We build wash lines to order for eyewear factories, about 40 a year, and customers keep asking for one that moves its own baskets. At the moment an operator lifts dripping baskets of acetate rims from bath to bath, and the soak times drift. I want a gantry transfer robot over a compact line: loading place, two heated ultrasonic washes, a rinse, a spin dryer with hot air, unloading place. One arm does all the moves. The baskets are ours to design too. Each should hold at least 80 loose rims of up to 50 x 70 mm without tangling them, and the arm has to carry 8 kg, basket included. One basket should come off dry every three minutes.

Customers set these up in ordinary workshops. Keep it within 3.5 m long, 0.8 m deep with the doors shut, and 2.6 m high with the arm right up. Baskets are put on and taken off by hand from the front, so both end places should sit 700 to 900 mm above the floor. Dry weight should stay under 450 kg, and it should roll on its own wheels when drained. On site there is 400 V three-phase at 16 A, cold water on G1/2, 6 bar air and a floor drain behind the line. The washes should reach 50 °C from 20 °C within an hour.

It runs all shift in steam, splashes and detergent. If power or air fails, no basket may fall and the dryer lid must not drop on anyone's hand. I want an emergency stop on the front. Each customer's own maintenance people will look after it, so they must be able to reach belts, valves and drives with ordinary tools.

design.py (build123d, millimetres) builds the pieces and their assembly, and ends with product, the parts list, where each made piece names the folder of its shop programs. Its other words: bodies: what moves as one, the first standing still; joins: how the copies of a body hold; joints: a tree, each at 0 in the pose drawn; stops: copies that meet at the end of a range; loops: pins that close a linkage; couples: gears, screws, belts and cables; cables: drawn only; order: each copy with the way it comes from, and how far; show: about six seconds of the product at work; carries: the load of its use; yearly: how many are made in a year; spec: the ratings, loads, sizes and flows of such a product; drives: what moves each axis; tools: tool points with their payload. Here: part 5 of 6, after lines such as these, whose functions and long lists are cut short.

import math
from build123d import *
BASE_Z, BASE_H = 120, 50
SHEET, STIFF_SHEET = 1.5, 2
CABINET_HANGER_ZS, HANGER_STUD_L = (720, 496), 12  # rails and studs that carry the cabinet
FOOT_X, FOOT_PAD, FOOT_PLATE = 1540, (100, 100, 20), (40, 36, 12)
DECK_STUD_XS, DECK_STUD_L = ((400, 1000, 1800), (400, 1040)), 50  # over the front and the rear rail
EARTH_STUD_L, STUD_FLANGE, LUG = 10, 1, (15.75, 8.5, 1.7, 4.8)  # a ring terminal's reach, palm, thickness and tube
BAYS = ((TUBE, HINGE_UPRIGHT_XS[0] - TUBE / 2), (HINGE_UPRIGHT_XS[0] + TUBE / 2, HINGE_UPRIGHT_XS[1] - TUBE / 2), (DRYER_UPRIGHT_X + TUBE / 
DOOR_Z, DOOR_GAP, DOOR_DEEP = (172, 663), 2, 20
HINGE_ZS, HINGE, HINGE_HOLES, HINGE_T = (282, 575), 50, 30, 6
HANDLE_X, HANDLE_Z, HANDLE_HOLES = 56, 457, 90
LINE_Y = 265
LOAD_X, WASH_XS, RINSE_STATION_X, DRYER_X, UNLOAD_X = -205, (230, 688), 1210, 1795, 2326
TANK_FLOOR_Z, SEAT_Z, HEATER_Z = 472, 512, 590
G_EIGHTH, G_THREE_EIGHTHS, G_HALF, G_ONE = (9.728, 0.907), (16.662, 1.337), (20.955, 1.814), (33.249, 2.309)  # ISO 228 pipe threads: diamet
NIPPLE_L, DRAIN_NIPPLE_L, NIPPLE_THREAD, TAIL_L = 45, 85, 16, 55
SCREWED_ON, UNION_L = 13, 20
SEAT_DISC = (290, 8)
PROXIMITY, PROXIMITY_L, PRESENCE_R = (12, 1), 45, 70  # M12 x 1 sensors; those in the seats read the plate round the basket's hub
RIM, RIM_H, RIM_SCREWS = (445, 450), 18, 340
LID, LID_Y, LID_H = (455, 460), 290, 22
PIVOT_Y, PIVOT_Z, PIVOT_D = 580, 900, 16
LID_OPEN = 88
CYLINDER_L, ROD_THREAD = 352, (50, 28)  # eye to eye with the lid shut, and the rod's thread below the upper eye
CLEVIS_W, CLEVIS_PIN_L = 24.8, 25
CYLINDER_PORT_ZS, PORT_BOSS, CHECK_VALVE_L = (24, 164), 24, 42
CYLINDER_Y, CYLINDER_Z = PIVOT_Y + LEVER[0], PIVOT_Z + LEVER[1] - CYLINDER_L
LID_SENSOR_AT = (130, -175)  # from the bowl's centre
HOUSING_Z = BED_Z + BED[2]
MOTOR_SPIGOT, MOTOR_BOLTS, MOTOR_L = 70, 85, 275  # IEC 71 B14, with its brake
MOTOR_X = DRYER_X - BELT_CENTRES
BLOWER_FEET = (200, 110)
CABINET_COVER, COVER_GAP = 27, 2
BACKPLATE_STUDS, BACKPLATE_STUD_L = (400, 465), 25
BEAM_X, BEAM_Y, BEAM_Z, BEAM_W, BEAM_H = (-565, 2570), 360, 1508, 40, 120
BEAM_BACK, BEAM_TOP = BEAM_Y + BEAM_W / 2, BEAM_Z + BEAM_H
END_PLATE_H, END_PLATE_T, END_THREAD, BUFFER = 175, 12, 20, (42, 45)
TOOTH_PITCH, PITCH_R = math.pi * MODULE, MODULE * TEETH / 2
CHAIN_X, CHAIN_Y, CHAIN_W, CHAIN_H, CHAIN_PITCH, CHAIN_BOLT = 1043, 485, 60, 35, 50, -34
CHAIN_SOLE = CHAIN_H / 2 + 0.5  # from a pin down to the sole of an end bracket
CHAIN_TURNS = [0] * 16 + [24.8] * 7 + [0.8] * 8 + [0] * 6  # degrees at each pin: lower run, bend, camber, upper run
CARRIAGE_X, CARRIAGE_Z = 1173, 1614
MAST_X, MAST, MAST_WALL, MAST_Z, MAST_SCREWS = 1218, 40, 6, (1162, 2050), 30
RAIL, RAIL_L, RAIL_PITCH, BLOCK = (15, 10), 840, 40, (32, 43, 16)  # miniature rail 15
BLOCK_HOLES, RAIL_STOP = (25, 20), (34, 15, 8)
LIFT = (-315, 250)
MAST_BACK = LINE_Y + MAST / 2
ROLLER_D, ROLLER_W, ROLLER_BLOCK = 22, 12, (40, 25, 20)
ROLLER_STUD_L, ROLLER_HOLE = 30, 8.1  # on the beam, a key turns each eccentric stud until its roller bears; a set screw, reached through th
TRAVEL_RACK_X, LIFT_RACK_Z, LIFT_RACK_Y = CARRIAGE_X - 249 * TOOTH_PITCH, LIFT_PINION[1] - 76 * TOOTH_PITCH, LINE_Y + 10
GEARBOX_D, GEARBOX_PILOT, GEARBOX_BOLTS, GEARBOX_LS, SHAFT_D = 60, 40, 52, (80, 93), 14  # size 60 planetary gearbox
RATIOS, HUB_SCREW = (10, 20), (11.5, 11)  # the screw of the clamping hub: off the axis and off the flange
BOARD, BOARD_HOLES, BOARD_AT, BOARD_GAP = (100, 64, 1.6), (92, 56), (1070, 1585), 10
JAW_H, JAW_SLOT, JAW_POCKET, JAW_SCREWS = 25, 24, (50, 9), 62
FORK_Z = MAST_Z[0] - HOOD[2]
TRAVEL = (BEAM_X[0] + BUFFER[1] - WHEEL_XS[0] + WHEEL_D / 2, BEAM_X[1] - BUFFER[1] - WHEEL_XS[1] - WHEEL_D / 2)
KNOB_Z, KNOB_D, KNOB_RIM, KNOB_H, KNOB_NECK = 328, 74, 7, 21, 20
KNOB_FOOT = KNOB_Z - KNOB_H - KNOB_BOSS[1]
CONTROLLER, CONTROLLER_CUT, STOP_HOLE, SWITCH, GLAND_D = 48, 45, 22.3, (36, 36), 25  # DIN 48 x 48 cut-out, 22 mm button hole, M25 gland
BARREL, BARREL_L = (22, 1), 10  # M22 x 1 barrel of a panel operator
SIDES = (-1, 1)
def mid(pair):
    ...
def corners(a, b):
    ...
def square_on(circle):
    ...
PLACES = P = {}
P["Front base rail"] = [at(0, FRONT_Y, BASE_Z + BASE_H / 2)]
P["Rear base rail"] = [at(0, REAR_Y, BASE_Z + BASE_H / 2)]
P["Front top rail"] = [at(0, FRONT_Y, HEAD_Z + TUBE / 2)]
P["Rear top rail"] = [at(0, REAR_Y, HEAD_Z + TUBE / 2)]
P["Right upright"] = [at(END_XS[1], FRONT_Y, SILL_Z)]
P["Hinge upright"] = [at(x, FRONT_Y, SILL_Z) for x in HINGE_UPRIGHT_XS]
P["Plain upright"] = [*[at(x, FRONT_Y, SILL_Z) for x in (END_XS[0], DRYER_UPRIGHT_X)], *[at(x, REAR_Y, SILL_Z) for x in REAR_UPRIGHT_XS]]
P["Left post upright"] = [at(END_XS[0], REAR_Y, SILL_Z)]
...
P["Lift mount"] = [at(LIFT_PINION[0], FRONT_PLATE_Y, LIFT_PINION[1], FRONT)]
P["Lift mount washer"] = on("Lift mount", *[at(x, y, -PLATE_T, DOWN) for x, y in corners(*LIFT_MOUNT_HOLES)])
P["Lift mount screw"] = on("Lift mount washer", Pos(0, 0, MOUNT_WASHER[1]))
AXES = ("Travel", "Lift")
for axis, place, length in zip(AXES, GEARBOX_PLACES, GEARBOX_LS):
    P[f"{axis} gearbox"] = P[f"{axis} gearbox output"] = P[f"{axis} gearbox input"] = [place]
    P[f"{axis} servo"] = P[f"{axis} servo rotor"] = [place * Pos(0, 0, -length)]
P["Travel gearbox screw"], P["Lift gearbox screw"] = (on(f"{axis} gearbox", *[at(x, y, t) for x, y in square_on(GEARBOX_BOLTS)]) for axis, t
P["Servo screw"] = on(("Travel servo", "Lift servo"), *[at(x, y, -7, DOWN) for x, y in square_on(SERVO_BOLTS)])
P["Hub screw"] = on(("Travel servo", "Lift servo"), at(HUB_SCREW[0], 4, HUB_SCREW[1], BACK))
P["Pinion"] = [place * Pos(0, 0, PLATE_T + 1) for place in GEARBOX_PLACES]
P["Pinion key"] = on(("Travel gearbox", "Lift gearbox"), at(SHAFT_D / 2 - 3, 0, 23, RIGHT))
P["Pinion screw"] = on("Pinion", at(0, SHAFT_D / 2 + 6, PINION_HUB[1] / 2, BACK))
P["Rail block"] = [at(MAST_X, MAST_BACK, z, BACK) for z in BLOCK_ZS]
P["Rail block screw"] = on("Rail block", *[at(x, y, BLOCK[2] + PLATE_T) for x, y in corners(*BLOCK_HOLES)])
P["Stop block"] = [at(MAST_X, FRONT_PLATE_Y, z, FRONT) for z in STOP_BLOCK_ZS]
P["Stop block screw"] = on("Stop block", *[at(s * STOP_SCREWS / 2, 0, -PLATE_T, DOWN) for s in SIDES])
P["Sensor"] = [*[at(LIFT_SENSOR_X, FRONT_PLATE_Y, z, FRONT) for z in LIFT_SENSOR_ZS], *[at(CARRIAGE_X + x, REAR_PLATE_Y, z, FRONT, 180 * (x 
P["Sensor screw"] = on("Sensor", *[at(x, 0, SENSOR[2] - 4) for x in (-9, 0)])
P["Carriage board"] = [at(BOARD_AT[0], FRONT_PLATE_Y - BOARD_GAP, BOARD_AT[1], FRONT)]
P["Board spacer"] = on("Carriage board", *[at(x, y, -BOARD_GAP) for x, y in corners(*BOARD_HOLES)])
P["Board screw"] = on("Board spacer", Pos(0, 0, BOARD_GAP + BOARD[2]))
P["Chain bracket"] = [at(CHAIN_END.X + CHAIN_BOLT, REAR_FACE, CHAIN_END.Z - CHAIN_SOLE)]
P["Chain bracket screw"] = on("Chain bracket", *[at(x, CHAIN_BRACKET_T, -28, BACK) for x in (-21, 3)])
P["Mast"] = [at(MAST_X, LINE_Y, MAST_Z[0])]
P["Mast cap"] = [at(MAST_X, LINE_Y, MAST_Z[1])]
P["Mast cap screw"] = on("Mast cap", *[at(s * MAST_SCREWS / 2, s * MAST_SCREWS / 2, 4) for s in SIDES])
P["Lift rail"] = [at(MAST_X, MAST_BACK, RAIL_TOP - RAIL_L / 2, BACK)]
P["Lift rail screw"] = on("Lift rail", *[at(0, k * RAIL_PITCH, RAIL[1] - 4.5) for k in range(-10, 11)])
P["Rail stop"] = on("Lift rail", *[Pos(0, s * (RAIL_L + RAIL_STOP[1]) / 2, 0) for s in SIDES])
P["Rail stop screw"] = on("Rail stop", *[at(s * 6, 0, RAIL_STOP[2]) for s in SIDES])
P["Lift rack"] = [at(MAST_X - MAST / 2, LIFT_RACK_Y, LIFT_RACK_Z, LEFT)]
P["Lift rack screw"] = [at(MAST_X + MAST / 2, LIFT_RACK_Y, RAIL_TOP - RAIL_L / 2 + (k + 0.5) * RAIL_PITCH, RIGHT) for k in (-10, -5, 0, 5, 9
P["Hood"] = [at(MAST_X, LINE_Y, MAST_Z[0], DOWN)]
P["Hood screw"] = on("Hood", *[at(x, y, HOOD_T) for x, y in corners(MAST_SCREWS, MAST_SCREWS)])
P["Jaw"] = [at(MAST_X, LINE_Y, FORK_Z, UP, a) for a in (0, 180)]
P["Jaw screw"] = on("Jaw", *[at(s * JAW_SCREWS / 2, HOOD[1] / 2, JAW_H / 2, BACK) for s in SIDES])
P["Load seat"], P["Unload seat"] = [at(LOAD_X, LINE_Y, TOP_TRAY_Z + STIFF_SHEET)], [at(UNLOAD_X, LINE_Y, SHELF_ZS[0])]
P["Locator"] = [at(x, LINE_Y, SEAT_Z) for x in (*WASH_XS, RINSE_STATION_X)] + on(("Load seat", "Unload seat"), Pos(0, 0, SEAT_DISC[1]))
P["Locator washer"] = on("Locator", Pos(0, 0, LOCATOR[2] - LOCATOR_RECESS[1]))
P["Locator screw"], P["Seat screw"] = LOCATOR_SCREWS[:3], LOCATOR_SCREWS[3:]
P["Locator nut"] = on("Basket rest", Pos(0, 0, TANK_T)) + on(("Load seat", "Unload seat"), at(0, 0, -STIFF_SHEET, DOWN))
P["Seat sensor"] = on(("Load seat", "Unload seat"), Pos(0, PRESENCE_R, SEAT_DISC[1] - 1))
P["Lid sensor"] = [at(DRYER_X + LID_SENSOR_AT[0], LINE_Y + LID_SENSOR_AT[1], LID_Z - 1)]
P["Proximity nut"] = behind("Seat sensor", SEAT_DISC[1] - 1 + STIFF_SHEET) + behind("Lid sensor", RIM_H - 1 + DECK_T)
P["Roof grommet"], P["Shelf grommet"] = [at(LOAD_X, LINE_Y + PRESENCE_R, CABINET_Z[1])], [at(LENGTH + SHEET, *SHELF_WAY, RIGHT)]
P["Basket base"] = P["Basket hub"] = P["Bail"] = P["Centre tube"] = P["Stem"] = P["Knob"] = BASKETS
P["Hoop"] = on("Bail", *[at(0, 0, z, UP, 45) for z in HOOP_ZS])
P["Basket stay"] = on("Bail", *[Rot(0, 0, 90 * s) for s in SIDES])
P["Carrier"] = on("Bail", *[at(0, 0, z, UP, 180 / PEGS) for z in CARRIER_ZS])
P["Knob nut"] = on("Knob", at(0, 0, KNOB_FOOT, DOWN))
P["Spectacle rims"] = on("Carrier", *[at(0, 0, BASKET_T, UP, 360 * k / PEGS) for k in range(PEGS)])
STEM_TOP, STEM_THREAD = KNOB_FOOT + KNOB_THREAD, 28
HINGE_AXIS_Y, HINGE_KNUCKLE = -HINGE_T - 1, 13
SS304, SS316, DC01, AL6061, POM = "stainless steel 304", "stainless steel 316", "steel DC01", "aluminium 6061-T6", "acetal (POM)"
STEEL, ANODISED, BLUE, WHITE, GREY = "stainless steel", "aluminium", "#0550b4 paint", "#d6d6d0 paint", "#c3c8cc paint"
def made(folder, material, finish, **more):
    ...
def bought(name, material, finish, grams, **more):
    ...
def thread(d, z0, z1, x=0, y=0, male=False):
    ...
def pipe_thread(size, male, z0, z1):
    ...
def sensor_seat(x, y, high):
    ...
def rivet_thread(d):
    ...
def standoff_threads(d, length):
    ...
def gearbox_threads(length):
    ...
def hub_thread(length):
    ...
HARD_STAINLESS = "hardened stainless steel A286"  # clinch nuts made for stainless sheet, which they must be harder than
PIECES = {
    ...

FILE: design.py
    "Seat plate": made("seat_plate", SS304, STEEL),
    "Fish plate": made("fish_plate", SS304, STEEL),
    "Bearing spacer": made("bearing_spacer", SS304, STEEL),
    "Axle sleeve": made("axle_sleeve", SS304, STEEL),
    "Keeper spacer": made("keeper_spacer", SS304, STEEL),
    "Chain bracket": made("chain_bracket", SS304, STEEL),
    "Hood": made("hood", SS304, STEEL),
    "Basket base": made("basket_base", SS304, STEEL),
    "Hoop": made("hoop", SS304, STEEL),
    "Basket stay": made("basket_stay", SS304, STEEL),
    "Bail": made("bail", SS304, STEEL),
    "Basket hub": made("basket_hub", SS304, STEEL),
    "Centre tube": made("centre_tube", SS304, STEEL),
    "Carrier": made("carrier", SS304, STEEL),
    "Stem": made("stem", SS304, STEEL, threads=[thread(8, STEM_TOP, STEM_TOP - STEM_THREAD + 3, male=True)]),
    "Plain upright": made("plain_upright", SS304, STEEL),
    "Long sleeve": made("long_sleeve", SS304, STEEL),
    "Pivot sleeve": made("pivot_sleeve", SS304, STEEL),
    "Deck sleeve": made("deck_sleeve", SS304, STEEL),
    "Belt guard": made("belt_guard", SS304, STEEL),
    "Motor plate": made("motor_plate", SS304, STEEL),
    "Drum floor": made("drum_floor", SS304, STEEL),
    "Drum": made("drum", SS304, STEEL),
    "Drum mouth": made("drum_mouth", SS304, STEEL),
    "Transducer cover": made("transducer_cover", SS304, STEEL),
    "Cable rail": made("cable_rail", SS304, STEEL),
    "Cable hanger": made("cable_hanger", SS304, STEEL),
    "Wheel axle": made("wheel_axle", "stainless steel 420", STEEL),
    "Frame sleeve": made("frame_sleeve", SS304, STEEL),
    "Post sleeve": made("frame_sleeve", SS304, STEEL),
    "Wash rear wall": made("wash_rear_wall", SS316, STEEL),
    "Wash front wall": made("wash_front_wall", SS316, STEEL),
    "Rinse rear wall": made("rinse_rear_wall", SS316, STEEL),
    "Rinse front wall": made("rinse_front_wall", SS316, STEEL),
    "Wash floor": made("wash_floor", SS316, STEEL),
    "Rinse floor": made("rinse_floor", SS316, STEEL),
    "Weir": made("weir", SS316, STEEL),
    "Basket rest": made("basket_rest", SS316, STEEL),
    "Drain nipple": made("drain_nipple", SS316, STEEL, threads=[pipe_thread(G_ONE, True, DRAIN_NIPPLE_L, DRAIN_NIPPLE_L - NIPPLE_THREAD)]),
    "Fill nipple": made("fill_nipple", SS316, STEEL, threads=[pipe_thread(G_HALF, True, NIPPLE_L, NIPPLE_L - NIPPLE_THREAD)]),
    "Overflow nipple": made("overflow_nipple", SS316, STEEL, threads=[pipe_thread(G_ONE, True, NIPPLE_L, NIPPLE_L - NIPPLE_THREAD)]),
    "Left door": made("left_door", DC01, BLUE),
    "Middle door": made("middle_door", DC01, BLUE),
    "Right door": made("right_door", DC01, BLUE),
    "Left panel": made("left_panel", DC01, BLUE),
    "Right panel": made("right_panel", DC01, BLUE),
    "Wash rear panel": made("wash_rear_panel", DC01, BLUE),
    "Rinse rear panel": made("rinse_rear_panel", DC01, BLUE),
    "Dryer rear panel": made("dryer_rear_panel", DC01, BLUE),
    "Lid top": made("lid_top", "aluminium 5052-H32", "#4f82cf paint"),
    "Cabinet": made("cabinet", DC01, WHITE),
    "Cabinet floor": made("cabinet_floor", DC01, WHITE),
    "Cabinet roof": made("cabinet_roof", DC01, WHITE),
    "Mouth frame": made("mouth_frame", "mild steel S235", WHITE),
    "Tray pad": made("tray_pad", "mild steel S235", WHITE),
    "Cabinet cover": made("cabinet_cover", DC01, WHITE),
    "Control box": made("control_box", DC01, GREY),
    "Control lid": made("control_lid", DC01, GREY),
    "Lid tab": made("lid_tab", DC01, GREY),
    "Carriage cover": made("carriage_cover", DC01, "#e8ac2c paint"),
    "Backplate": made("backplate", "galvanised steel DX51D", "zinc steel"),
    "Home flag": made("home_flag", "mild steel S235", "zinc steel"),
    "Limit flag": made("limit_flag", "mild steel S235", "zinc steel"),
    "Beam": made("beam", "aluminium 6063-T6", ANODISED),
    "Mast": made("mast", "aluminium 6063-T6", ANODISED),
    "Chain tray": made("chain_tray", "aluminium 6063-T6", ANODISED),
    "Tray foot": made("tray_foot", "aluminium 6063-T6", ANODISED),
    "End plate": made("end_plate", AL6061, ANODISED),
    "Front plate": made("front_plate", AL6061, ANODISED),
    "Lift mount": made("lift_mount", AL6061, ANODISED),
    "Stop block": made("stop_block", AL6061, ANODISED),
    "Roller block": made("roller_block", AL6061, ANODISED),
    "Tie bar": made("tie_bar", AL6061, ANODISED),
    "Mast cap": made("mast_cap", AL6061, ANODISED),
    "Jaw": made("jaw", AL6061, ANODISED),
    "Lid arm": made("lid_arm", AL6061, ANODISED),
    "Pivot block": made("pivot_block", AL6061, ANODISED),
    "Spindle housing": made("spindle_housing", AL6061, ANODISED),
    "Spindle pulley": made("spindle_pulley", AL6061, ANODISED),
    "Motor pulley": made("motor_pulley", AL6061, ANODISED),
    "Turntable": made("turntable", AL6061, ANODISED),
    "Jack block": made("jack_block", AL6061, ANODISED),
    "Rear plate": made("rear_plate", AL6061, "#30343c anodised aluminium"),
    "Pinion": made("pinion", "steel C45", "blackened steel"),
    "Wheel": made("wheel", POM, "#6f93dc plastic"),
    "Locator": made("locator", POM, "white plastic"),
    "Rail stop": made("rail_stop", POM, "white plastic"),
    "Knob": made("knob", POM, "#efe6d4 plastic", threads=[thread(8, KNOB_FOOT, STEM_TOP + 2)]),
    "Load seat": made("seat_disc", POM, "#1a66a8 plastic", threads=[sensor_seat(0, PRESENCE_R, SEAT_DISC[1])]),
    "Unload seat": made("seat_disc", POM, "#b4b8c4 plastic", threads=[sensor_seat(0, PRESENCE_R, SEAT_DISC[1])]),
    "Dryer rim": made("dryer_rim", "phenolic laminate", "#86382e plastic", threads=[sensor_seat(LID_SENSOR_AT[0], LID_SENSOR_AT[1] + LINE_Y - LID_Y, RIM_H)]),
    "Drum lining": made("drum_lining", "rubber EPDM", "black rubber"),
    "Legend plate": made("legend_plate", "acrylic", "#7d7d88 plastic"),
    "Label plate": made("label_plate", "acrylic", "#dfe3ea plastic"),
    "Stop collar": made("stop_collar", "acrylic", "#e8cf12 plastic"),
    "Carriage board": made("carriage_board", "FR4", "green"),
    "Castor screw": {"bought": "ISO4762 M8x12", "finish": "stainless steel"},
    "Foot nut": {"bought": "ISO4032 M12", "finish": "stainless steel"},
    "Fascia screw": {"bought": "ISO7380 M4x8", "finish": "stainless steel"},
    "Transducer cover screw": {"bought": "ISO7380 M4x8", "finish": "stainless steel"},
    "Hinge frame screw": {"bought": "ISO7380 M5x20", "finish": "stainless steel"},
    "Hinge door screw": {"bought": "ISO7380 M5x10", "finish": "stainless steel"},
    "Door nut": {"bought": "CLINCH M5", "finish": "stainless steel"},
    "Handle screw": {"bought": "ISO7380 M6x10", "finish": "stainless steel"},
    "Panel screw": {"bought": "ISO7380 M4x12", "finish": "stainless steel"},
    "Rear screw": {"bought": "ISO7380 M4x12", "finish": "stainless steel"},
    "Deck nut": {"bought": "ISO7040 M6", "finish": "stainless steel"},
    "Hanger nut": {"bought": "ISO4032 M6", "finish": "stainless steel"},
    "Earth stud nut": {"bought": "ISO7040 M5", "finish": "stainless steel"},
    "Backplate stud nut": {"bought": "ISO7040 M5", "finish": "stainless steel"},
    "Roller nut": {"bought": "ISO7040 M8", "finish": "stainless steel"},
    "Cylinder pin nut": {"bought": "ISO7040 M8", "finish": "stainless steel"},
    "Rod lock nut": {"bought": "ISO4035 M10", "finish": "stainless steel"},
    "Generator screw": {"bought": "ISO4762 M5x16", "finish": "stainless steel"},
    "Pump screw": {"bought": "ISO4762 M5x16", "finish": "stainless steel"},
    "Rim screw": {"bought": "ISO4762 M5x12", "finish": "stainless steel"},
    "Lid screw": {"bought": "ISO7380 M6x35", "finish": "stainless steel"},
    "Pivot screw": {"bought": "ISO4762 M6x55", "finish": "stainless steel"},
    "Lid set screw": {"bought": "ISO4026 M6x10", "finish": "stainless steel"},
    "Shaft bolt": {"bought": "ISO4017 M8x16", "finish": "stainless steel"},
    "Lever bolt": {"bought": "ISO4762 M8x65", "finish": "stainless steel"},
    "Lever nut": {"bought": "ISO7040 M8", "finish": "stainless steel"},
    "Rod bolt": {"bought": "ISO4762 M10x70", "finish": "stainless steel"},
    "Rod nut": {"bought": "ISO7040 M10", "finish": "stainless steel"},
    "Cylinder foot screw": {"bought": "ISO4762 M5x20", "finish": "stainless steel"},
    "Air valve screw": {"bought": "ISO4762 M4x35", "finish": "stainless steel"},
    "Regulator screw": {"bought": "ISO4762 M4x16", "finish": "stainless steel"},
    "Bed screw": {"bought": "ISO4762 M8x65", "finish": "stainless steel"},
    "Bed nut": {"bought": "ISO7040 M8", "finish": "stainless steel"},
    "Drum screw": {"bought": "ISO7380 M5x12", "finish": "stainless steel"},
    "Motor clamp screw": {"bought": "ISO4762 M6x16", "finish": "stainless steel"},
    "Jack block screw": {"bought": "ISO4762 M5x25", "finish": "stainless steel"},
    "Jack screw": {"bought": "ISO4026 M6x40", "finish": "stainless steel"},
    "Housing screw": {"bought": "ISO4762 M6x20", "finish": "stainless steel"},
    "Spindle screw": {"bought": "ISO4762 M6x16", "finish": "stainless steel"},
    "Dryer motor screw": {"bought": "ISO4762 M6x20", "finish": "stainless steel"},
    "Motor pulley screw": {"bought": "ISO4026 M5x8", "finish": "stainless steel"},
    "Shelf screw": {"bought": "ISO4762 M5x16", "finish": "stainless steel"},
    "Blower screw": {"bought": "ISO4762 M5x10", "finish": "stainless steel"},
    "Blower cover screw": {"bought": "ISO7380 M4x6", "finish": "stainless steel"},
    "Corner screw": {"bought": "ISO7380 M4x6", "finish": "stainless steel"},
    "Cabinet cover screw": {"bought": "ISO7380 M4x8", "finish": "stainless steel"},
    "Top tray screw": {"bought": "ISO7380 M4x8", "finish": "stainless steel"},
    "Nameplate screw": {"bought": "ISO7380 M3x5", "finish": "stainless steel"},
    "Earth screw": {"bought": "ISO4762 M5x8", "finish": "stainless steel"},
    "Earth nut": {"bought": "CLINCH M5", "finish": "stainless steel"},
    "Guard screw": {"bought": "ISO7380 M4x16", "finish": "stainless steel"},
    "Guard nut": {"bought": "CLINCH M4", "material": HARD_STAINLESS, "finish": "stainless steel"},
    "Blower cover nut": {"bought": "CLINCH M4", "material": HARD_STAINLESS, "finish": "stainless steel"},
    "Corner nut": {"bought": "CLINCH M4", "material": HARD_STAINLESS, "finish": "stainless steel"},
    "Nameplate nut": {"bought": "CLINCH M3", "finish": "stainless steel"},
    "Backplate nut": {"bought": "CLINCH M4", "finish": "stainless steel"},
    "Duct nut": {"bought": "CLINCH M4", "material": HARD_STAINLESS, "finish": "stainless steel"},
    "Box terminal nut": {"bought": "CLINCH M3", "finish": "stainless steel"},
    "DIN screw": {"bought": "ISO7380 M4x6", "finish": "stainless steel"},
    "Drive screw": {"bought": "ISO4762 M4x8", "finish": "stainless steel"},
    "Fish bolt": {"bought": "ISO4017 M8x55", "finish": "stainless steel"},
    "Post bolt": {"bought": "ISO4017 M8x130", "finish": "stainless steel"},
    "Post nut": {"bought": "ISO7040 M8", "finish": "stainless steel"},
    "Duct screw": {"bought": "ISO4762 M5x16", "finish": "stainless steel"},
    "Duct cover screw": {"bought": "ISO7380 M4x6", "finish": "stainless steel"},
    "Control box screw": {"bought": "ISO4762 M5x16", "finish": "stainless steel"},
    "Control lid screw": {"bought": "ISO7380 M4x6", "finish": "stainless steel"},
    "Box terminal screw": {"bought": "ISO7380 M3x8", "finish": "stainless steel"},
    "Beam screw": {"bought": "ISO4762 M8x16", "finish": "stainless steel"},
    "End screw": {"bought": "ISO4762 M8x25", "finish": "stainless steel"},
    "Travel rack screw": {"bought": "ISO4762 M6x25", "finish": "stainless steel"},
    "Rack dowel": {"bought": "ISO2338 8x16", "finish": "stainless steel"},
    "Home flag screw": {"bought": "ISO4762 M6x12", "finish": "stainless steel"},
    "Limit flag screw": {"bought": "ISO10642 M6x16", "finish": "stainless steel"},
    "Tray screw": {"bought": "ISO4762 M5x35", "finish": "stainless steel"},
    "Chain fixed screw": {"bought": "ISO7380 M5x12", "finish": "stainless steel"},
    "Chain moving screw": {"bought": "ISO7380 M5x12", "finish": "stainless steel"},
    "Cover screw": {"bought": "ISO7380 M4x10", "finish": "stainless steel"},
    "Front tie screw": {"bought": "ISO4762 M6x25", "finish": "stainless steel"},
    "Rear tie screw": {"bought": "ISO4762 M6x25", "finish": "stainless steel"},
    "Axle screw": {"bought": "ISO4762 M6x16", "finish": "stainless steel"},
    "Roller block screw": {"bought": "ISO4762 M5x20", "finish": "stainless steel"},
    "Roller lock screw": {"bought": "ISO4026 M5x10", "finish": "stainless steel"},
    "Lift mount screw": {"bought": "ISO4762 M5x20", "finish": "stainless steel"},
    "Travel gearbox screw": {"bought": "ISO4762 M5x20", "finish": "stainless steel"},
    "Lift gearbox screw": {"bought": "ISO4762 M5x16", "finish": "stainless steel"},
    "Servo screw": {"bought": "ISO4762 M4x16", "finish": "stainless steel"},
    "Hub screw": {"bought": "ISO4762 M4x12", "finish": "stainless steel"},
    "Pinion screw": {"bought": "ISO4026 M4x6", "finish": "stainless steel"},
    "Rail block screw": {"bought": "ISO4762 M3x16", "finish": "stainless steel"},
    "Stop block screw": {"bought": "ISO4762 M4x25", "finish": "stainless steel"},
    "Sensor screw": {"bought": "ISO4762 M3x20", "finish": "stainless steel"},
    "Board screw": {"bought": "ISO4762 M3x6", "finish": "stainless steel"},
    "Chain bracket screw": {"bought": "ISO4762 M5x12", "finish": "stainless steel"},
    "Mast cap screw": {"bought": "ISO7380 M4x12", "finish": "stainless steel"},
    "Lift rail screw": {"bought": "ISO4762 M3x12", "finish": "stainless steel"},
    "Rail stop screw": {"bought": "ISO4762 M4x14", "finish": "stainless steel"},
    "Lift rack screw": {"bought": "ISO7380 M5x45", "finish": "stainless steel"},
    "Hood screw": {"bought": "ISO4762 M4x16", "finish": "stainless steel"},
    "Jaw screw": {"bought": "ISO7380 M5x12", "finish": "stainless steel"},
    "Locator screw": {"bought": "ISO4762 M6x20", "finish": "stainless steel"},
    "Seat screw": {"bought": "ISO4762 M6x30", "finish": "stainless steel"},
    "Locator nut": {"bought": "CLINCH M6", "material": HARD_STAINLESS, "finish": "stainless steel"},
    "Knob nut": {"bought": "ISO4032 M8", "finish": "stainless steel"},
    "Castor": bought("swivel castor with brake, 90 x 30 PU on an iron core, plate 82 x 102, 200 kg", "zinc steel", "zinc steel", 560),
    "Castor wheel": bought("swivel castor with brake, 90 x 30 PU on an iron core, plate 82 x 102, 200 kg", "TPU", "#17507e plastic", 480),
    "Castor pedal": bought("swivel castor with brake, 90 x 30 PU on an iron core, plate 82 x 102, 200 kg", "PA6-GF30", "black plastic", 40),
    "Foot pad": bought("swivel levelling foot M12 x 90, stainless, on a rubber base 100 x 100", "rubber", "#2a72a8 rubber", 280),
    "Levelling foot": bought("swivel levelling foot M12 x 90, stainless, on a rubber base 100 x 100", "stainless steel", "stainless steel", 260, threads=[thread(12, BASE_Z - FOOT_PAD[2] + 16, 30, male=True)]),
    "Door magnet": bought("pot magnet 20 x 21 with M4 stud, 4 kg", "zinc steel", "zinc steel", 45, threads=[thread(4, 0, -6, male=True)]),
    "Hinge frame leaf": bought("butt hinge 50 x 50, PA6-GF30 with stainless pin", "PA6-GF30", "black plastic", 16),
    "Hinge door leaf": bought("butt hinge 50 x 50, PA6-GF30 with stainless pin", "PA6-GF30", "black plastic", 10),
    "Handle": bought("bridge handle 90, PA6-GF30, M6 inserts", "PA6-GF30", "black plastic", 36, threads=[thread(6, 0, 11, 0, s * HANDLE_HOLES / 2) for s in SIDES]),
    "Drain valve": bought("ball valve G1 with hose tail, stainless 316", "stainless steel 316", "stainless steel", 520, threads=[pipe_thread(G_ONE, False, 0, 16)]),
    "Fill valve": bought("water solenoid valve G1/2 with union nut, 8 L/min flow regulator and check valve, 24 V 6 W, stainless 316", "stainless steel 316", "stainless steel", 380),
    "Fill union": bought("water solenoid valve G1/2 with union nut, 8 L/min flow regulator and check valve, 24 V 6 W, stainless 316", "stainless steel 316", "stainless steel", 45, threads=[pipe_thread(G_HALF, False, 0, UNION_L - 3)]),
    "Level switch": bought("optical level switch G3/8, 24 V, with its seal", "PPSU", "white plastic", 22, threads=[pipe_thread(G_THREE_EIGHTHS, True, 0, -9)]),
    "Bath probe": bought("Pt100 temperature probe G3/8, 6 x 60, stainless 316, with its seal", "stainless steel 316", "stainless steel", 70, threads=[pipe_thread(G_THREE_EIGHTHS, True, 0, -9)]),
    "Level nut": bought("back nut G3/8", "PPSU", "white plastic", 3, threads=[pipe_thread(G_THREE_EIGHTHS, False, 0, 5)]),
    "Transducer": bought("ultrasonic transducer 40 kHz 60 W", "aluminium", "aluminium", 270),
    "Tank heater": bought("silicone heating mat 230 V 900 W with probe, thermostat and thermal fuse", "silicone", "#b5472f rubber", 260),
    "Generator": bought("ultrasonic generator 230 V 900 W, 40 kHz", "steel", "light grey paint", 4500),
    "Pump": bought("magnetic-drive circulating pump 230 V 65 W", "PP", "black plastic", 2400),
    "Filter": bought("cartridge filter 10 micron, 5 inch, stainless housing", "stainless steel", "stainless steel", 1500),
    "Lid spacer": bought("spacer sleeve 6.6 x 14 x 19", "aluminium", "aluminium", 6),
    "Pivot bush": bought("flanged plastic bush 16 x 18 x 17", "acetal (POM)", "dark grey plastic", 2),
    "Rod end": bought("stainless cylinder rod eye M10, bore 10", "zinc steel", "zinc steel", 55, threads=[thread(10, -43, -23)]),
    "Rod end ball": bought("stainless cylinder rod eye M10, bore 10", "bearing steel", "chrome", 17),
    "Cylinder": bought("round air cylinder 32 x 100 with bushed rear eye, two reed switches and flow controls, 415 N pull at 6 bar", "stainless steel", "aluminium", 380,
                       threads=[{**pipe_thread(G_EIGHTH, False, 0, 0), "from": [-PORT_BOSS, 0, CYLINDER_PORT_ZS[1]], "to": [8 - PORT_BOSS, 0, CYLINDER_PORT_ZS[1]]}]),
    "Cylinder rod": bought("round air cylinder 32 x 100 with bushed rear eye, two reed switches and flow controls, 415 N pull at 6 bar", "stainless steel", "chrome", 190, threads=[thread(10, *[CYLINDER_L - z for z in ROD_THREAD[::-1]], male=True)]),
    "Cylinder foot": bought("clevis foot for a 32 air cylinder", "zinc steel", "zinc steel", 110),
    "Cylinder pin": bought("shoulder screw 10 x 25, M8, ISO 7379, stainless A2", "stainless steel", "stainless steel", 30, threads=[thread(8, -CLEVIS_PIN_L - 13, -CLEVIS_PIN_L, male=True)]),
    "Air valve": bought("5/3 air valve G1/8, spring-centred to exhaust, with two solenoids, 24 V 3 W, and silencers", "aluminium", "aluminium", 320),
    "Check valve": bought("pilot-operated check valve G1/8 with flow control, for a 6 hose", "aluminium", "aluminium", 45, threads=[pipe_thread(G_EIGHTH, True, 0, -6)]),
    "Air regulator": bought("air filter regulator G1/4, 1 to 8 bar, with gauge and bracket", "aluminium", "aluminium", 290),
    "Spindle bearing inner": bought("sealed ball bearing 6205-2RS C3, 25 x 52 x 15", "bearing steel", "steel", 45),
    "Spindle bearing outer": bought("sealed ball bearing 6205-2RS C3, 25 x 52 x 15", "bearing steel", "steel", 85),
    "Wheel bearing inner": bought("sealed ball bearing 6001-2RS, 12 x 28 x 8", "bearing steel", "steel", 7),
    "Wheel bearing outer": bought("sealed ball bearing 6001-2RS, 12 x 28 x 8", "bearing steel", "steel", 15),
    "Spindle seal": bought("radial shaft seal 24 x 52 x 7, FKM", "rubber FKM", "black rubber", 14),
    "V-belt": bought("wrapped V-belt Z 10 x 6, inside length 630", "rubber", "black rubber", 40),
    "Lock washer": bought("spring lock washer M6, DIN 127 B, 6.1 x 11.8 x 1.6", "stainless steel", "stainless steel", 1),
    "Deck stud": bought("weld stud M6 x 50, ISO 13918 PT, stainless A2", "stainless steel 304", "stainless steel", 10, threads=[thread(6, DECK_STUD_L, 2, male=True)]),
    "Deck washer": {"bought": "ISO7089 M6", "finish": "stainless steel"},
    "Hanger washer": {"bought": "ISO7089 M6", "finish": "stainless steel"},
    "Earth stud": bought("weld stud M5 x 10, ISO 13918 PT, stainless A2", "stainless steel 304", "stainless steel", 2, threads=[thread(5, EARTH_STUD_L, 2, male=True)]),
    "Hanger stud": bought("weld stud M6 x 12, ISO 13918 PT, stainless A2", "stainless steel 304", "stainless steel", 3, threads=[thread(6, HANGER_STUD_L, 2, male=True)]),
    "Backplate stud": bought("weld stud M5 x 25, ISO 13918 PT, stainless A2", "stainless steel 304", "stainless steel", 4, threads=[thread(5, BACKPLATE_STUD_L, 2, male=True)]),
    "Earth lug": bought("bare ring terminal 4 mm2, M5", "copper", "tin", 1.5),
    "Cable tie": bought("nylon band tie with ratchet head, 4.8 wide, 300 long", "PA6", "white plastic", 2, flexible=True),
    "Drain tail": bought("hose tail, G1 female, for a 25 hose, stainless 316", "stainless steel 316", "stainless steel", 130, threads=[pipe_thread(G_ONE, False, 0, 16)]),
    "Loop tail": bought("hose tail, G1/2 female, for a 13 hose, stainless 316", "stainless steel 316", "stainless steel", 60, threads=[pipe_thread(G_HALF, False, 0, 16)]),
    "Spindle key": bought("parallel key A 6 x 6 x 20", "stainless steel", "stainless steel", 5),
    "Pinion key": bought("parallel key A 5 x 5 x 20", "steel", "steel", 4),
    "Spindle washer": bought("large washer 6.6 x 28 x 2", "stainless steel", "stainless steel", 9),
    "Dryer motor": bought("IEC induction brake motor 71 B14, 0.37 kW, 1370 rpm, 230/400 V", "aluminium", "#35608c paint", 5600, threads=[thread(6, 0, -12, x, y) for x, y in square_on(MOTOR_BOLTS)]),
    "Dryer motor rotor": bought("IEC induction brake motor 71 B14, 0.37 kW, 1370 rpm, 230/400 V", "steel", "steel", 2200),
    "Hot-air blower": bought("hot-air blower 230 V 2000 W with thermostat and thermal cut-out", "aluminium", "aluminium", 3200, threads=[thread(5, 0, 6, x, y) for x, y in corners(*BLOWER_FEET)]),
    "Cover post": bought("hexagon standoff M4 x 27.5, male and female", "brass", "brass", 8, threads=standoff_threads(4, CABINET_COVER + COVER_GAP - SHEET)),
    "Board spacer": bought("hexagon standoff M3 x 10, male and female", "brass", "brass", 2, threads=standoff_threads(3, BOARD_GAP)),
    "Filter fan": bought("snap-in filter fan 230 V 20 W with louvre", "ABS V0", "#e4dccf plastic", 700),
    "Outlet filter": bought("snap-in outlet filter with louvre", "ABS V0", "#e4dccf plastic", 220),
    "Cover gasket": bought("self-adhesive EPDM sponge gasket strip 8 x 3, 2.4 m", "foam EPDM", "black rubber", 9),
    "Backplate spacer": bought("spacer sleeve 7 x 14 x 12", "aluminium", "aluminium", 4),
    "DIN rail": bought("DIN rail 35 x 7.5, 420 long", "zinc steel", "zinc steel", 140),
    "Breaker": bought("residual-current circuit breaker 400 V 16 A, 30 mA, with branch fuses", "PC V0", "white plastic", 550),
    "Contactor": bought("safety contactor 400 V 25 A, 24 V coil", "PC V0", "dark grey plastic", 480),
    "Safety relay": bought("two-channel safety relay 24 V with reset", "PC V0", "yellow plastic", 200),
    "Standstill monitor": bought("sensorless standstill monitor relay 24 V, for a 230 V motor", "PC V0", "yellow plastic", 220),
    "Power supply": bought("DIN power supply 230 V to 24 V 5 A", "PC V0", "light grey plastic", 600),
    "Heater relays": bought("three solid-state relays 230 V 25 A on a DIN heat sink", "PC V0", "black plastic", 750),
    "Load relays": bought("four DIN relay modules 230 V 12 A, 24 V coil", "PC V0", "grey plastic", 280),
    "PLC": bought("PLC 24 V, 24 inputs, 16 outputs, two pulse axes", "PC V0", "dark grey plastic", 600),
    "Terminals": bought("double-level DIN terminal blocks 32 A, 56 ways with earth", "PC V0", "grey plastic", 300),
    "Servo drive": bought("servo drive 230 V 400 W, 8.5 A peak, with safe torque off and a 24 V brake output", "PC V0", "dark grey plastic", 1000),
    "Inverter": bought("inverter 230 V 0.4 kW, 2.5 A, with safe torque off", "PC V0", "dark grey plastic", 1100),
    "Isolator": bought("lockable isolator handle, 22 mm fixing", "PC V0", "red plastic", 70, threads=[pipe_thread(BARREL, True, 0, -BARREL_L)]),
    "Isolator contacts": bought("isolator switch body 400 V 25 A, three poles, with ring nut", "PC V0", "grey plastic", 150, threads=[pipe_thread(BARREL, False, 0, 10)]),
    "Mains plug": bought("CEE plug 400 V 16 A, five poles", "PA6", "red plastic", 170),
    "Gland": bought("cable gland M25 x 1.5", "PA6", "grey plastic", 18, threads=[pipe_thread((GLAND_D, 1.5), True, 0, -9)]),
    "Gland nut": bought("gland lock nut M25 x 1.5", "PA6", "grey plastic", 4, threads=[pipe_thread((GLAND_D, 1.5), False, 0, 6)]),
    "Air grommet": bought("rubber grommet for a 80 hole in a 1.5 wall", "rubber EPDM", "black rubber", 14),
    "Grommet": bought("rubber grommet for a 60 hole in a 1.5 wall", "rubber EPDM", "black rubber", 10),
    "Wall grommet": bought("rubber grommet for a 70 hole in a 3 wall", "rubber EPDM", "black rubber", 12),
    "Duct grommet": bought("rubber grommet for a 24 hole in a 5 wall", "rubber EPDM", "black rubber", 4),
    "Post grommet": bought("rubber grommet for a 24 hole in a 3 wall", "rubber EPDM", "black rubber", 3),
    "Panel grommet": bought("rubber grommet for a 20 hole in a 1.5 wall", "rubber EPDM", "black rubber", 2),
    "Lead grommet": bought("rubber grommet for a 20 hole in a 1.5 wall", "rubber EPDM", "black rubber", 2),
    "Shelf grommet": bought("rubber grommet for a 20 hole in a 1.5 wall", "rubber EPDM", "black rubber", 2),
    "Roof grommet": bought("rubber grommet for a 18 hole in a 1.5 wall", "rubber EPDM", "black rubber", 2),
    "Rivet nut": bought("blind rivet nut M5, countersunk head, sheet 1.5-2.5, stainless A2", "stainless steel", "stainless steel", 2, threads=[rivet_thread(5)]),
    "Post rivet nut": bought("blind rivet nut M5, countersunk head, sheet 2.5-4, stainless A2", "stainless steel", "stainless steel", 2, threads=[rivet_thread(5)]),
    "Small rivet nut": bought("blind rivet nut M4, countersunk head, sheet 1.5-2.5, stainless A2", "stainless steel", "stainless steel", 1, threads=[rivet_thread(4)]),
    "Locator washer": bought("large washer ISO7093 M6, 18 x 1.6, stainless A2", "stainless steel", "stainless steel", 3),
    "Axle washer": bought("large washer ISO7093 M6, 18 x 1.6, stainless A2", "stainless steel", "stainless steel", 3),
    "Lift mount washer": bought("large washer ISO7093 M5, 15 x 1, stainless A2", "stainless steel", "stainless steel", 1),
    "Motor clamp washer": bought("large washer ISO7093 M6, 18 x 1.6, stainless A2", "stainless steel", "stainless steel", 3),
    "Shaft washer": bought("large washer ISO7093 M8, 24 x 2, stainless A2", "stainless steel", "stainless steel", 6),
    "Temperature controller": bought("panel temperature controller 48 x 48, 24 V 4 W, 12 V output for SSR", "PC V0", "#2b2b33 plastic", 130),
    "Controller window": bought("panel temperature controller 48 x 48, 24 V 4 W, 12 V output for SSR", "PC", "#5a1216 plastic", 2),
    "Display": bought("text display panel 126 x 80, 24 V 4 W", "PC V0", "#12202c plastic", 230),
    "Display glass": bought("text display panel 126 x 80, 24 V 4 W", "glass", "#10b86a plastic", 10),
    "Stop button": bought("emergency stop button 22 mm, 40 mm head, twist release", "PA6 V0", "black plastic", 20, threads=[pipe_thread(BARREL, True, 0, -BARREL_L)]),
    "Stop contacts": bought("contact block 2 NC, 24 V 6 A, with ring nut", "PA6 V0", "black plastic", 30, threads=[pipe_thread(BARREL, False, 0, 10)]),
    "Start contacts": bought("contact block 1 NO, 24 V 6 A, with ring nut", "PA6 V0", "black plastic", 30, threads=[pipe_thread(BARREL, False, 0, 10)]),
    "Stop button head": bought("emergency stop button 22 mm, 40 mm head, twist release", "PA6", "#d8221c plastic", 15),
    "Start switch": bought("selector switch 22 mm, square bezel", "PA6 V0", "black plastic", 25, threads=[pipe_thread(BARREL, True, 0, -BARREL_L)]),
    "Controller clamp": bought("panel clamp clip for a 48 x 48 case", "PA6", "white plastic", 6),
    "Display clamp": bought("panel clamp clip for a 116 x 70 case", "PA6", "black plastic", 14),
    "Box terminals": bought("terminal strip 24 ways at 5 pitch, 24 V 10 A", "PA6 V0", "black plastic", 60),
    "Beam nut": bought("T-slot nut, slot 8, M8", "zinc steel", "zinc steel", 10, threads=[thread(8, 1.2, -6.4)]),
    "Slot nut": bought("T-slot nut, slot 8, M6", "zinc steel", "zinc steel", 11, threads=[thread(6, 1.2, -6.4)]),
    "Buffer": bought("polyurethane buffer 42 x 45 with M8 stud", "TPU", "#e8960f plastic", 80, threads=[thread(8, 0, -END_PLATE_T, male=True)]),
    "Travel rack": bought("gear rack module 2, 20 x 20, 2790 long, drilled and reamed", "steel C45", "zinc steel", 7650),

    "Lift rack": bought("gear rack module 2, 15 x 15, 836 long, tapped M5", "steel C45", "zinc steel", 1260, threads=[thread(5, 0, 7, p.position.Z - LIFT_RACK_Z) for p in P["Lift rack screw"]]),
    "Chain link": bought("energy chain 29 x 48, pitch 50, with strain-relief end brackets", "PA6-GF30", "#1d2330 plastic", 26),
    "Chain fixed end": bought("energy chain 29 x 48, pitch 50, with strain-relief end brackets", "PA6-GF30", "#1d2330 plastic", 45, threads=[thread(5, -CHAIN_SOLE, 0, CHAIN_BOLT, s * 25) for s in SIDES]),
    "Chain moving end": bought("energy chain 29 x 48, pitch 50, with strain-relief end brackets", "PA6-GF30", "#1d2330 plastic", 45, threads=[thread(5, -CHAIN_SOLE, 0, CHAIN_BOLT, s * 25) for s in SIDES]),
    "Chain tie": bought("nylon band tie with ratchet head, 4.8 wide, 160 long", "PA6", "black plastic", 1, flexible=True),
    "Roller stud": bought("eccentric stud track roller 22 x 12, M8 x 30, acetal tyre on sealed needles", "stainless steel", "stainless steel", 18, threads=[thread(8, -ROLLER_STUD_L, 4 - ROLLER_BLOCK[2], male=True)]),
    "Roller": bought("eccentric stud track roller 22 x 12, M8 x 30, acetal tyre on sealed needles", "acetal (POM)", "black plastic", 12),
    "Lift rail": bought("stainless profile rail miniature 15, 840 long, with two carriages", "stainless steel", "ground steel", 895),
    "Rail block": bought("stainless profile rail miniature 15, 840 long, with two carriages", "stainless steel", "ground steel", 60, threads=[thread(3, BLOCK[2], BLOCK[2] - 5, x, y) for x, y in corners(*BLOCK_HOLES)]),
    "Sensor": bought("inductive proximity sensor 24 V PNP, for steel only, block 28 x 16 x 16, 8 mm range", "PBT-GF30", "yellow plastic", 25),
    "Seat sensor": bought("inductive proximity sensor M12 x 1, 45 long, flush, 24 V PNP, 4 mm range, IP68", "stainless steel", "stainless steel", 25, threads=[pipe_thread(PROXIMITY, True, 0, -PROXIMITY_L)]),
    "Lid sensor": bought("inductive safety sensor M12 x 1, 45 long, flush, 24 V, two channels, 4 mm range, IP68", "stainless steel", "stainless steel", 25, threads=[pipe_thread(PROXIMITY, True, 0, -PROXIMITY_L)]),
    "Proximity nut": bought("sensor lock nut M12 x 1, 17 x 4", "stainless steel", "stainless steel", 4, threads=[pipe_thread(PROXIMITY, False, 0, 4)]),
    "Spectacle rims": bought("six acetate spectacle rims, the work", "acetate", "#15151f plastic", 42, prop=True),
    "Travel gearbox": bought("planetary gearbox size 60, 10:1, 40 N m", "steel", "aluminium", 620, threads=gearbox_threads(GEARBOX_LS[0])),
    "Travel gearbox output": bought("planetary gearbox size 60, 10:1, 40 N m", "steel", "steel", 260),
    "Travel gearbox input": bought("planetary gearbox size 60, 10:1, 40 N m", "steel", "steel", 110, threads=[hub_thread(GEARBOX_LS[0])]),
    "Travel servo": bought("AC servo motor 60 mm, 400 W, 1.27 N m, 3000 rpm, with 17-bit encoder and 24 V spring brake", "aluminium", "black paint", 1450),
    "Travel servo rotor": bought("AC servo motor 60 mm, 400 W, 1.27 N m, 3000 rpm, with 17-bit encoder and 24 V spring brake", "steel", "steel", 380),
    "Lift gearbox": bought("planetary gearbox size 60, 20:1, 40 N m", "steel", "aluminium", 800, threads=gearbox_threads(GEARBOX_LS[1])),
    "Lift gearbox output": bought("planetary gearbox size 60, 20:1, 40 N m", "steel", "steel", 340),
    "Lift gearbox input": bought("planetary gearbox size 60, 20:1, 40 N m", "steel", "steel", 110, threads=[hub_thread(GEARBOX_LS[1])]),
    "Lift servo": bought("AC servo motor 60 mm, 400 W, 1.27 N m, 3000 rpm, with 17-bit encoder and 24 V spring brake", "aluminium", "black paint", 1450),
    "Lift servo rotor": bought("AC servo motor 60 mm, 400 W, 1.27 N m, 3000 rpm, with 17-bit encoder and 24 V spring brake", "steel", "steel", 380),
}


def each(*names):
    """Copies by name: all of a piece, one ("Hoop-2") or a run ("Hoop-1..3")."""
    found = []
    for name in names:
        if name in PLACES:
            found += [f"{name}-{k + 1}" for k in range(len(PLACES[name]))]
        else:
            piece, numbers = name.rsplit("-", 1)
            found += [f"{piece}-{k}" for k in range(int(numbers.split("..")[0]), int(numbers.split("..")[-1]) + 1)]
    return found


def share(k, n, *names):
    """The k-th of n equal shares of these pieces' copies."""
    return [c for name in names for c in each(name)[k * len(PLACES[name]) // n:(k + 1) * len(PLACES[name]) // n]]


def earth(k):
    return [f"{name}-{k}" for name in ("Earth stud", "Earth lug", "Earth stud nut")]


def place_of(copy):
    piece, number = copy.rsplit("-", 1)
    return PLACES[piece][int(number) - 1]


def xyz(vector):
    return [round(v, 3) + 0 for v in vector]


def axis_of(copy):
    return xyz(Plane(place_of(copy)).z_dir)


# ---------------------------------------------------------------- bodies and joints
X, Y, Z, NX, NY, NZ = [1, 0, 0], [0, 1, 0], [0, 0, 1], [-1, 0, 0], [0, -1, 0], [0, 0, -1]
BASKET_PIECES = ("Basket base", "Basket hub", "Hoop", "Basket stay", "Centre tube", "Carrier", "Bail", "Stem", "Knob nut", "Knob", "Spectacle rims")
CARRIED, ROLLERS = 1, len(P["Roller"])
BODIES = {
    "frame": each("Front base rail"),
    "carriage": each("Front plate", "Rear plate", "Carriage cover", "Cover screw", "Wheel axle", "Bearing spacer", "Axle sleeve", "Wheel bearing inner", "Tie bar", "Front tie screw", "Rear tie screw", "Roller block",
                     "Axle washer", "Axle screw", "Roller lock screw", "Lift mount washer", "Stop block", "Stop block screw",
                     "Roller block screw", "Roller stud", "Roller nut", "Keeper spacer", "Lift mount", "Lift mount screw", "Travel gearbox", "Lift gearbox", "Travel servo", "Lift servo", "Travel gearbox screw", "Lift gearbox screw",
                     "Servo screw", "Rail block", "Rail block screw", "Sensor", "Sensor screw", "Carriage board", "Board spacer", "Board screw", "Chain bracket", "Chain bracket screw", "Chain moving end", "Chain moving screw", "Chain tie-2"),
    "mast": each("Mast", "Mast cap", "Mast cap screw", "Lift rail", "Lift rail screw", "Rail stop", "Rail stop screw", "Lift rack", "Lift rack screw", "Hood", "Hood screw", "Jaw", "Jaw screw"),
    **{f"{axis.lower()} pinion": each(f"{axis} gearbox output") + share(k, 2, "Pinion", "Pinion key", "Pinion screw") for k, axis in enumerate(AXES)},
    **{f"{axis.lower()} rotor": each(f"{axis} servo rotor", f"{axis} gearbox input", f"Hub screw-{k + 1}") for k, axis in enumerate(AXES)},
    **{f"wheel {k + 1}": share(k, 2, "Wheel", "Wheel bearing outer") for k in range(2)},
    **{f"roller {k + 1}": share(k, ROLLERS, "Roller") for k in range(ROLLERS)},
    **{f"link {k + 1}": [link] for k, link in enumerate(each("Chain link"))},
    **{f"foot pad {k + 1}": [pad] for k, pad in enumerate(each("Foot pad"))},
    "lid": each("Lid pan", "Lid top", "Lid screw", "Lid spacer", "Lid arm", "Lid shaft", "Lid lever", "Lid set screw", "Shaft washer", "Shaft bolt", "Lever bolt", "Lever nut", "Rod bolt", "Rod nut", "Rod spacer", "Rod end ball"),
    "cylinder": each("Cylinder", "Check valve"),
    "piston": each("Cylinder rod", "Rod lock nut", "Rod end"),
    "spindle": each("Spindle", "Spindle bearing inner", "Spindle pulley", "Turntable", "Drum floor", "Drum", "Drum mouth", "Drum lining", "Drum screw", "Spindle key", "Spindle washer", "Lock washer-9..10", "Spindle screw"),
    "dryer rotor": each("Dryer motor rotor", "Motor pulley", "Motor pulley screw"),
    **{door.lower(): each(door) + share(k, 3, "Hinge door leaf", "Hinge door screw", "Door nut", "Handle", "Handle screw") + earth(k + 1) for k, door in enumerate(DOORS)},
    "basket": share(CARRIED, 4, *BASKET_PIECES),
}
DOOR_OPEN, CARRY, FAR = (150, 150, 150), 500, 1e6
HOOK = KNOB_Z - KNOB_H + SEAT_Z + (JAW_POCKET[0] - KNOB_NECK) / (KNOB_D - KNOB_NECK) * (KNOB_H - KNOB_RIM) - FORK_Z - JAW_H  # the lift at which the fork takes a basket's weight
BESIDE, UNDER = 100, 15  # the head goes down this far beside a knob, and passes so far under it
CHAIN_GIVES = (11, 32)


def chain_at(travel):
    """The bend rolls on by one link while the carriage goes two."""
    whole, part = divmod(travel / 2 / CHAIN_PITCH, 1)
    turns = dict(enumerate(CHAIN_TURNS))
    return {f"link {k + 1}": round(turns.get(k - whole, 0) * (1 - part) + turns.get(k - whole - 1, 0) * part - turn, 3) for k, turn in turns.items() if k not in CHAIN_GIVES}


def hinge(name, base, copy, **more):
    return {"name": name, "type": "hinge", "on": base, "moves": name, "at": xyz(place_of(copy).position), "axis": axis_of(copy), **more}


JOINTS = [
    {"name": "travel", "type": "slide", "on": "frame", "moves": "carriage", "at": [CARRIAGE_X, BEAM_Y, BEAM_TOP], "axis": X, "range": list(TRAVEL)},
    {"name": "lift", "type": "slide", "on": "carriage", "moves": "mast", "at": [MAST_X, MAST_BACK, CARRIAGE_Z], "axis": Z, "range": list(LIFT), "after": {"travel": BESIDE, **chain_at(BESIDE)}},
    *[hinge(f"{axis.lower()} {part}", "carriage", f"{axis} gearbox-1") for axis in AXES for part in ("pinion", "rotor")],
    *[hinge(copy.lower().replace("-", " "), "carriage", copy) for copy in each("Wheel", "Roller")],
    *[{**hinge(f"link {k + 1}", f"link {k}" if k else "frame", link), "axis": NY, "range": [-30 if k else 0, 30], "limp": True} for k, link in enumerate(each("Chain link"))],
    *[hinge(f"foot pad {k + 1}", "frame", pad, slack=True) for k, pad in enumerate(each("Foot pad"))],  # the pad also tilts a little on its ball
    {"name": "lid", "type": "hinge", "on": "frame", "moves": "lid", "at": [DRYER_X, PIVOT_Y, PIVOT_Z], "axis": NX, "range": [0, LID_OPEN]},
    {"name": "cylinder", "type": "hinge", "on": "frame", "moves": "cylinder", "at": [DRYER_X, CYLINDER_Y, CYLINDER_Z], "axis": X},
    {"name": "piston", "type": "slide", "on": "cylinder", "moves": "piston", "at": [DRYER_X, CYLINDER_Y, CYLINDER_Z + 153], "axis": Z, "range": [-100, 0]},
    {"name": "spin", "type": "hinge", "on": "frame", "moves": "spindle", "at": [DRYER_X, LINE_Y, HOUSING_Z], "axis": Z},
    {"name": "dryer rotor", "type": "hinge", "on": "frame", "moves": "dryer rotor", "at": [MOTOR_X, LINE_Y, HOUSING_Z], "axis": Z},
    *[{"name": door.lower(), "type": "hinge", "on": "frame", "moves": door.lower(), "at": [bay[1] - DOOR_GAP / 2, HINGE_AXIS_Y, mid(HINGE_ZS)], "axis": Z, "range": [0, angle],
       "holds_by": [f"Door magnet-{k + 1}", f"{door}-1"]} for k, (door, bay, angle) in enumerate(zip(DOORS, BAYS, DOOR_OPEN))],
    {"name": "basket", "type": "turn-slide", "on": "frame", "moves": "basket", "at": [WASH_XS[0], LINE_Y - FAR, SEAT_Z], "axis": Z, "range": [0, CARRY], "loose": True},
]
STOPS = [
    *[{"joint": "travel", "at": end, "between": [f"Wheel-{k + 1}", f"Buffer-{k + 1}"]} for k, end in enumerate(TRAVEL)],
    {"joint": "lift", "at": LIFT[0], "between": ["Rail stop-1", "Stop block-2"]}, {"joint": "lift", "at": LIFT[1], "between": ["Rail stop-2", "Stop block-1"]},
    {"joint": "lid", "at": 0, "between": ["Lid pan-1", "Dryer rim-1"]},
]
PINION_TURN = math.degrees(1 / PITCH_R)  # degrees a millimetre
COUPLES = [
    {"follows": "travel pinion", "drive": "travel", "ratio": -PINION_TURN, "between": ["Pinion-1", "Travel rack-1"]},
    {"follows": "lift pinion", "drive": "lift", "ratio": PINION_TURN, "between": ["Pinion-2", "Lift rack-1"]},
    *[{"follows": f"{axis.lower()} rotor", "drive": f"{axis.lower()} pinion", "ratio": ratio, "between": [f"{axis} gearbox input-1", f"{axis} gearbox output-1"], "unit": True} for axis, ratio in zip(AXES, RATIOS)],
    *[{"follows": copy.lower().replace("-", " "), "drive": "travel", "between": [copy, track], "friction": True} for name, track in (("Wheel", "Beam-1"), ("Roller-9..10", "Travel rack-1")) for copy in each(name)],  # the side rollers roll along too
    {"follows": "dryer rotor", "drive": "spin", "between": ["Motor pulley-1", "Spindle pulley-1"], "belt": "V-belt-1"},
]
DRIVES = [
    {"joint": "travel", "by": ["Travel servo-1", "Travel servo rotor-1"], "rated": 600, "peak": 1800, "speed": 500, "brake": True},  # 1.27 N m x 10 x 0.95 on a 20 mm pitch radius; 150 mm/s with a basket
    {"joint": "lift", "by": ["Lift servo-1", "Lift servo rotor-1"], "rated": 1140, "peak": 2000, "speed": 250, "brake": True},  # 1.27 N m x 20 x 0.9; the drive is capped at 175%, the gearbox's 40 N m
    {"joint": "lid", "by": ["Cylinder-1", "Cylinder rod-1"], "rated": 20, "peak": 20, "speed": 35},  # 415 N on a lever of 49 mm or more
    {"joint": "spin", "by": ["Dryer motor-1", "Dryer motor rotor-1"], "rated": 5, "peak": 10, "speed": 4140, "brake": True},  # 2.58 N m x 125 / 63
]


# ---------------------------------------------------------------- joins
def joined(how, these, those):
    """Each of these to each of those."""
    return [[a, b, how] for a in each(*these) for b in each(*those)]


def paired(how, these, those):
    """These shared out evenly over those."""
    these, those = each(*these), each(*those)
    return [[a, those[k * len(those) // len(these)], how] for k, a in enumerate(these)]


FRONT_UPRIGHTS, REAR_UPRIGHTS = ("Plain upright-1..2", "Hinge upright", "Right upright", "Filler"), ("Left post upright", "Plain upright-3..4", "Right post upright")
FLOOR_RAILS = ("Cross rail-4..5", "Generator rail", "Pump rail", "Mount rail", "End rail")
BAY_SIDES = ("Plain upright-1", "Hinge upright-1", "Hinge upright-1", "Hinge upright-2", "Plain upright-2", "Right upright")
REAR_WALLS, FRONT_WALLS, FLOORS = ("Wash rear wall", "Rinse rear wall"), ("Wash front wall", "Rinse front wall"), ("Wash floor", "Rinse floor")
RIVET_HOSTS = [host for screws in RIVETED.values() for screw, (_, tubes) in screws.items() for _, host, _ in paired("crimp", [screw], tubes)]
JOINS = [
    *paired("crimp", RIVETED, RIVET_HOSTS), *paired("weld", ["Earth stud"], EARTHED), *joined("weld", ["Deck stud"], ["Deck"]),
    *joined("weld", ["Deck sleeve-1..3"], ["Front top rail"]), *joined("weld", ["Deck sleeve-4..5"], ["Rear top rail"]), *joined("press", ["Guard nut"], ["Belt guard"]),
    *joined("weld", ["Drum floor", "Drum mouth"], ["Drum"]), *joined("glue", ["Drum lining"], ["Drum floor"]),
    *paired("weld", ["Cable hanger"], ["Cross rail-1..3"]), *joined("weld", ["Cable hanger"], ["Cable rail"]), *joined("tie", ["Cable tie"], ["Cable rail"]),
    *paired("tie", ["Chain tie"], ["Chain fixed end", "Chain moving end"]),
    *joined("press", ["Corner nut"], ["Lower shelf"]), *joined("press", ["Blower cover nut"], ["Blower base"]), *joined("press", ["Nameplate nut"], ["Cabinet"]), *joined("press", ["Duct nut"], ["Duct"]), *joined("press", ["Box terminal nut"], ["Control box"]),
    *joined("weld", ["Frame sleeve-1..2", "Frame sleeve-7"], ["Right post upright"]), *joined("weld", ["Frame sleeve-3..6"], ["Left post upright"]),
    *paired("weld", ["Frame sleeve-8..11"], ["Mount rail"]), *joined("weld", ["Pivot sleeve"], ["Rear top rail"]), *joined("press", ["Earth nut", "Backplate nut"], ["Backplate"]),
    *joined("weld", ["Post sleeve-1..2", "Long sleeve"], ["Right post"]), *joined("weld", ["Post sleeve-3..6"], ["Left post"]),
    *joined("weld", FRONT_UPRIGHTS, ["Front base rail", "Front top rail"]), *joined("weld", REAR_UPRIGHTS, ["Rear base rail", "Rear top rail"]),
    *joined("weld", FLOOR_RAILS, ["Front base rail", "Rear base rail"]), *joined("weld", ["Cross rail-1..3"], ["Front top rail", "Rear top rail"]),
    *joined("weld", ["Cabinet rail"], ["Plain upright-1", "Left post upright"]), *joined("weld", ["Hanger rail"], ["Right upright", "Right post upright"]),
    *joined("weld", ["Cylinder rail"], ["Plain upright-4", "Right post upright"]),
    *joined("weld", ["Castor pad-1..2"], ["Cross rail-5", "Generator rail-1"]), *joined("weld", ["Castor pad-3..4"], ["Mount rail-2", "End rail"]), *paired("weld", ["Foot plate"], ["Front base rail", "Rear base rail"]),
    *paired("weld", ["Fascia tab"], BAY_SIDES), *paired("weld", ["Catch tab"], BAY_SIDES[::2]),
    *joined("weld", [*REAR_WALLS, *FRONT_WALLS, "Bowl", "Drip tray"], ["Deck"]), *paired("weld", REAR_WALLS, FLOORS), *paired("weld", FRONT_WALLS, FLOORS), *paired("weld", REAR_WALLS, FRONT_WALLS),
    *joined("weld", ["Weir"], ["Rinse floor", "Rinse rear wall", "Rinse front wall"]), *paired("weld", ["Basket rest"], FLOORS), *paired("weld", ["Drain nipple"], [*FLOORS, "Bowl floor"]),
    *paired("weld", ["Tank tab"], ["Wash floor"]), *paired("weld", ["Overflow nipple"], REAR_WALLS), *paired("weld", ["Fill nipple"], [*REAR_WALLS, "Rinse floor", "Rinse floor"]), *joined("weld", ["Bowl", "Bowl collar"], ["Bowl floor"]), *joined("weld", ["Air spigot"], ["Bowl"]),
    *joined("weld", ["Upper shelf", "Lower shelf"], ["Shelf side"]), *joined("weld", ["Lid tab"], ["Control box"]), *paired("weld", ["Hanger stud"], ["Cabinet rail"]),
    *joined("weld", ["Cabinet floor", "Cabinet roof", "Mouth frame", "Backplate stud"], ["Cabinet"]), *joined("weld", ["Mouth frame"], ["Cabinet floor", "Cabinet roof"]),
    *joined("weld", ["Tray pad"], ["Cabinet roof"]), *joined("glue", ["Cover gasket"], ["Mouth frame"]),
    *paired("weld", ["Post arm"], ["Left post", "Right post"]), *paired("weld", ["Arm cap"], ["Post arm"]), *paired("weld", ["Seat plate"], ["Post arm"]), *joined("weld", ["Tray foot"], ["Chain tray"]),
    *paired("weld", ["Basket hub"], ["Basket base"]), *paired("weld", ["Basket stay"], ["Basket base"]), *paired("weld", ["Bail"], ["Basket base"]), *paired("weld", ["Hoop"], ["Bail"]),
    *[join for k in range(4) for join in joined("weld", share(k, 4, "Hoop"), share(k, 4, "Basket stay"))],
    *paired("weld", ["Centre tube"], ["Basket hub"]), *paired("weld", ["Centre tube"], ["Bail"]), *paired("weld", ["Carrier"], ["Centre tube"]), *paired("weld", ["Stem"], ["Bail"]),
    *paired("rests", ["Spectacle rims"], ["Carrier"]), *paired("rests", ["Basket base-1", "Basket base-3", "Basket base-4"], ["Load seat", "Basket rest-3", "Unload seat"]),
    *joined("press", ["Rack dowel"], ["Travel rack"]), *paired("press", ["Door nut"], DOORS), *paired("press", ["Locator nut"], ["Basket rest", "Top tray", "Upper shelf"]), *paired("press", ["Pivot bush"], ["Pivot block"]),
    *joined("press", ["Spindle bearing outer", "Spindle seal"], ["Spindle housing"]), *joined("press", ["Spindle bearing inner"], ["Spindle"]), *paired("press", ["Wheel bearing outer"], ["Wheel"]),
    *paired("glue", ["Transducer"], ["Wash floor"]), *paired("glue", ["Tank heater"], ["Wash front wall", "Wash rear wall"]), *joined("glue", ["Legend plate", "Label plate"], ["Control lid"]),
    *paired("glue", ["Controller window", "Display glass"], ["Temperature controller", "Display"]),  # the instruments come with their windows in
    *joined("snap", ["Filter fan", "Outlet filter"], ["Cabinet"]), *[[f"{name}-1", f"DIN rail-{rail + 1}", "snap"] for name, (rail, *_) in SWITCHGEAR.items()],
    *paired("clamp", ["Controller clamp", "Display clamp"], ["Temperature controller", "Display"]), *paired("clamp", ["Travel gearbox input", "Lift gearbox input"], ["Travel servo rotor", "Lift servo rotor"]),
]


# ---------------------------------------------------------------- order of assembly
# Pipe threads are made up with sealant, and set screws and the screws of carriage and mast with medium threadlocker; neither is drawn
def put(way, travel, *names):
    return [{"put": each(*names), "from": way, "travel": travel}]


def led(path, *names):
    return [{"put": each(*names), "path": path}]


def singly(way, travel, *names):
    return [step for copy in each(*names) for step in put(way, travel, copy)]


def along_axis(travel, *names):
    """Steps that bring each copy along its own z axis."""
    ways = {}
    for copy in each(*names):
        ways.setdefault(tuple(axis_of(copy)), []).append(copy)
    return [step for way, group in ways.items() for step in put(list(way), travel, *group)]


def screwed(*names):
    """Screws and nuts, each along its axis by its length."""
    steps = []
    for name in names:
        size = PIECES[each(name)[0].rsplit("-", 1)[0]]["bought"].rsplit("x", 1)[-1]
        steps += along_axis(int(size) + 5 if size.isdigit() else 20, name)
    return steps


def first(*names):
    return [{"put": each(*names)}]


def aside(name, way, travel, *steps):
    """A group that is built on the bench and then brought in."""
    return [{"group": name, "steps": sum(steps, [])}, {"put": [f"@{name}"], "from": way, "travel": travel}]


def earthed(host):
    stud, lug, nut = earth(list(EARTHED).index(host) + 1)
    return along_axis(10, stud) + along_axis(12, lug) + along_axis(12, nut)


def door_steps(k):
    def mine(*names):
        return share(k, 3, *names)

    return aside(DOORS[k], NY, 60, first(DOORS[k]), put(Y, 10, *mine("Door nut")), earthed(f"{DOORS[k]}-1"), put(NY, 20, *mine("Handle")), screwed(*mine("Handle screw")),
                 *[put(NY, 20, a, b) for a, b in zip(mine("Hinge frame leaf"), mine("Hinge door leaf"))], put(NY, 15, *mine("Hinge door screw"))) + put(NY, 15, *mine("Hinge frame screw"))
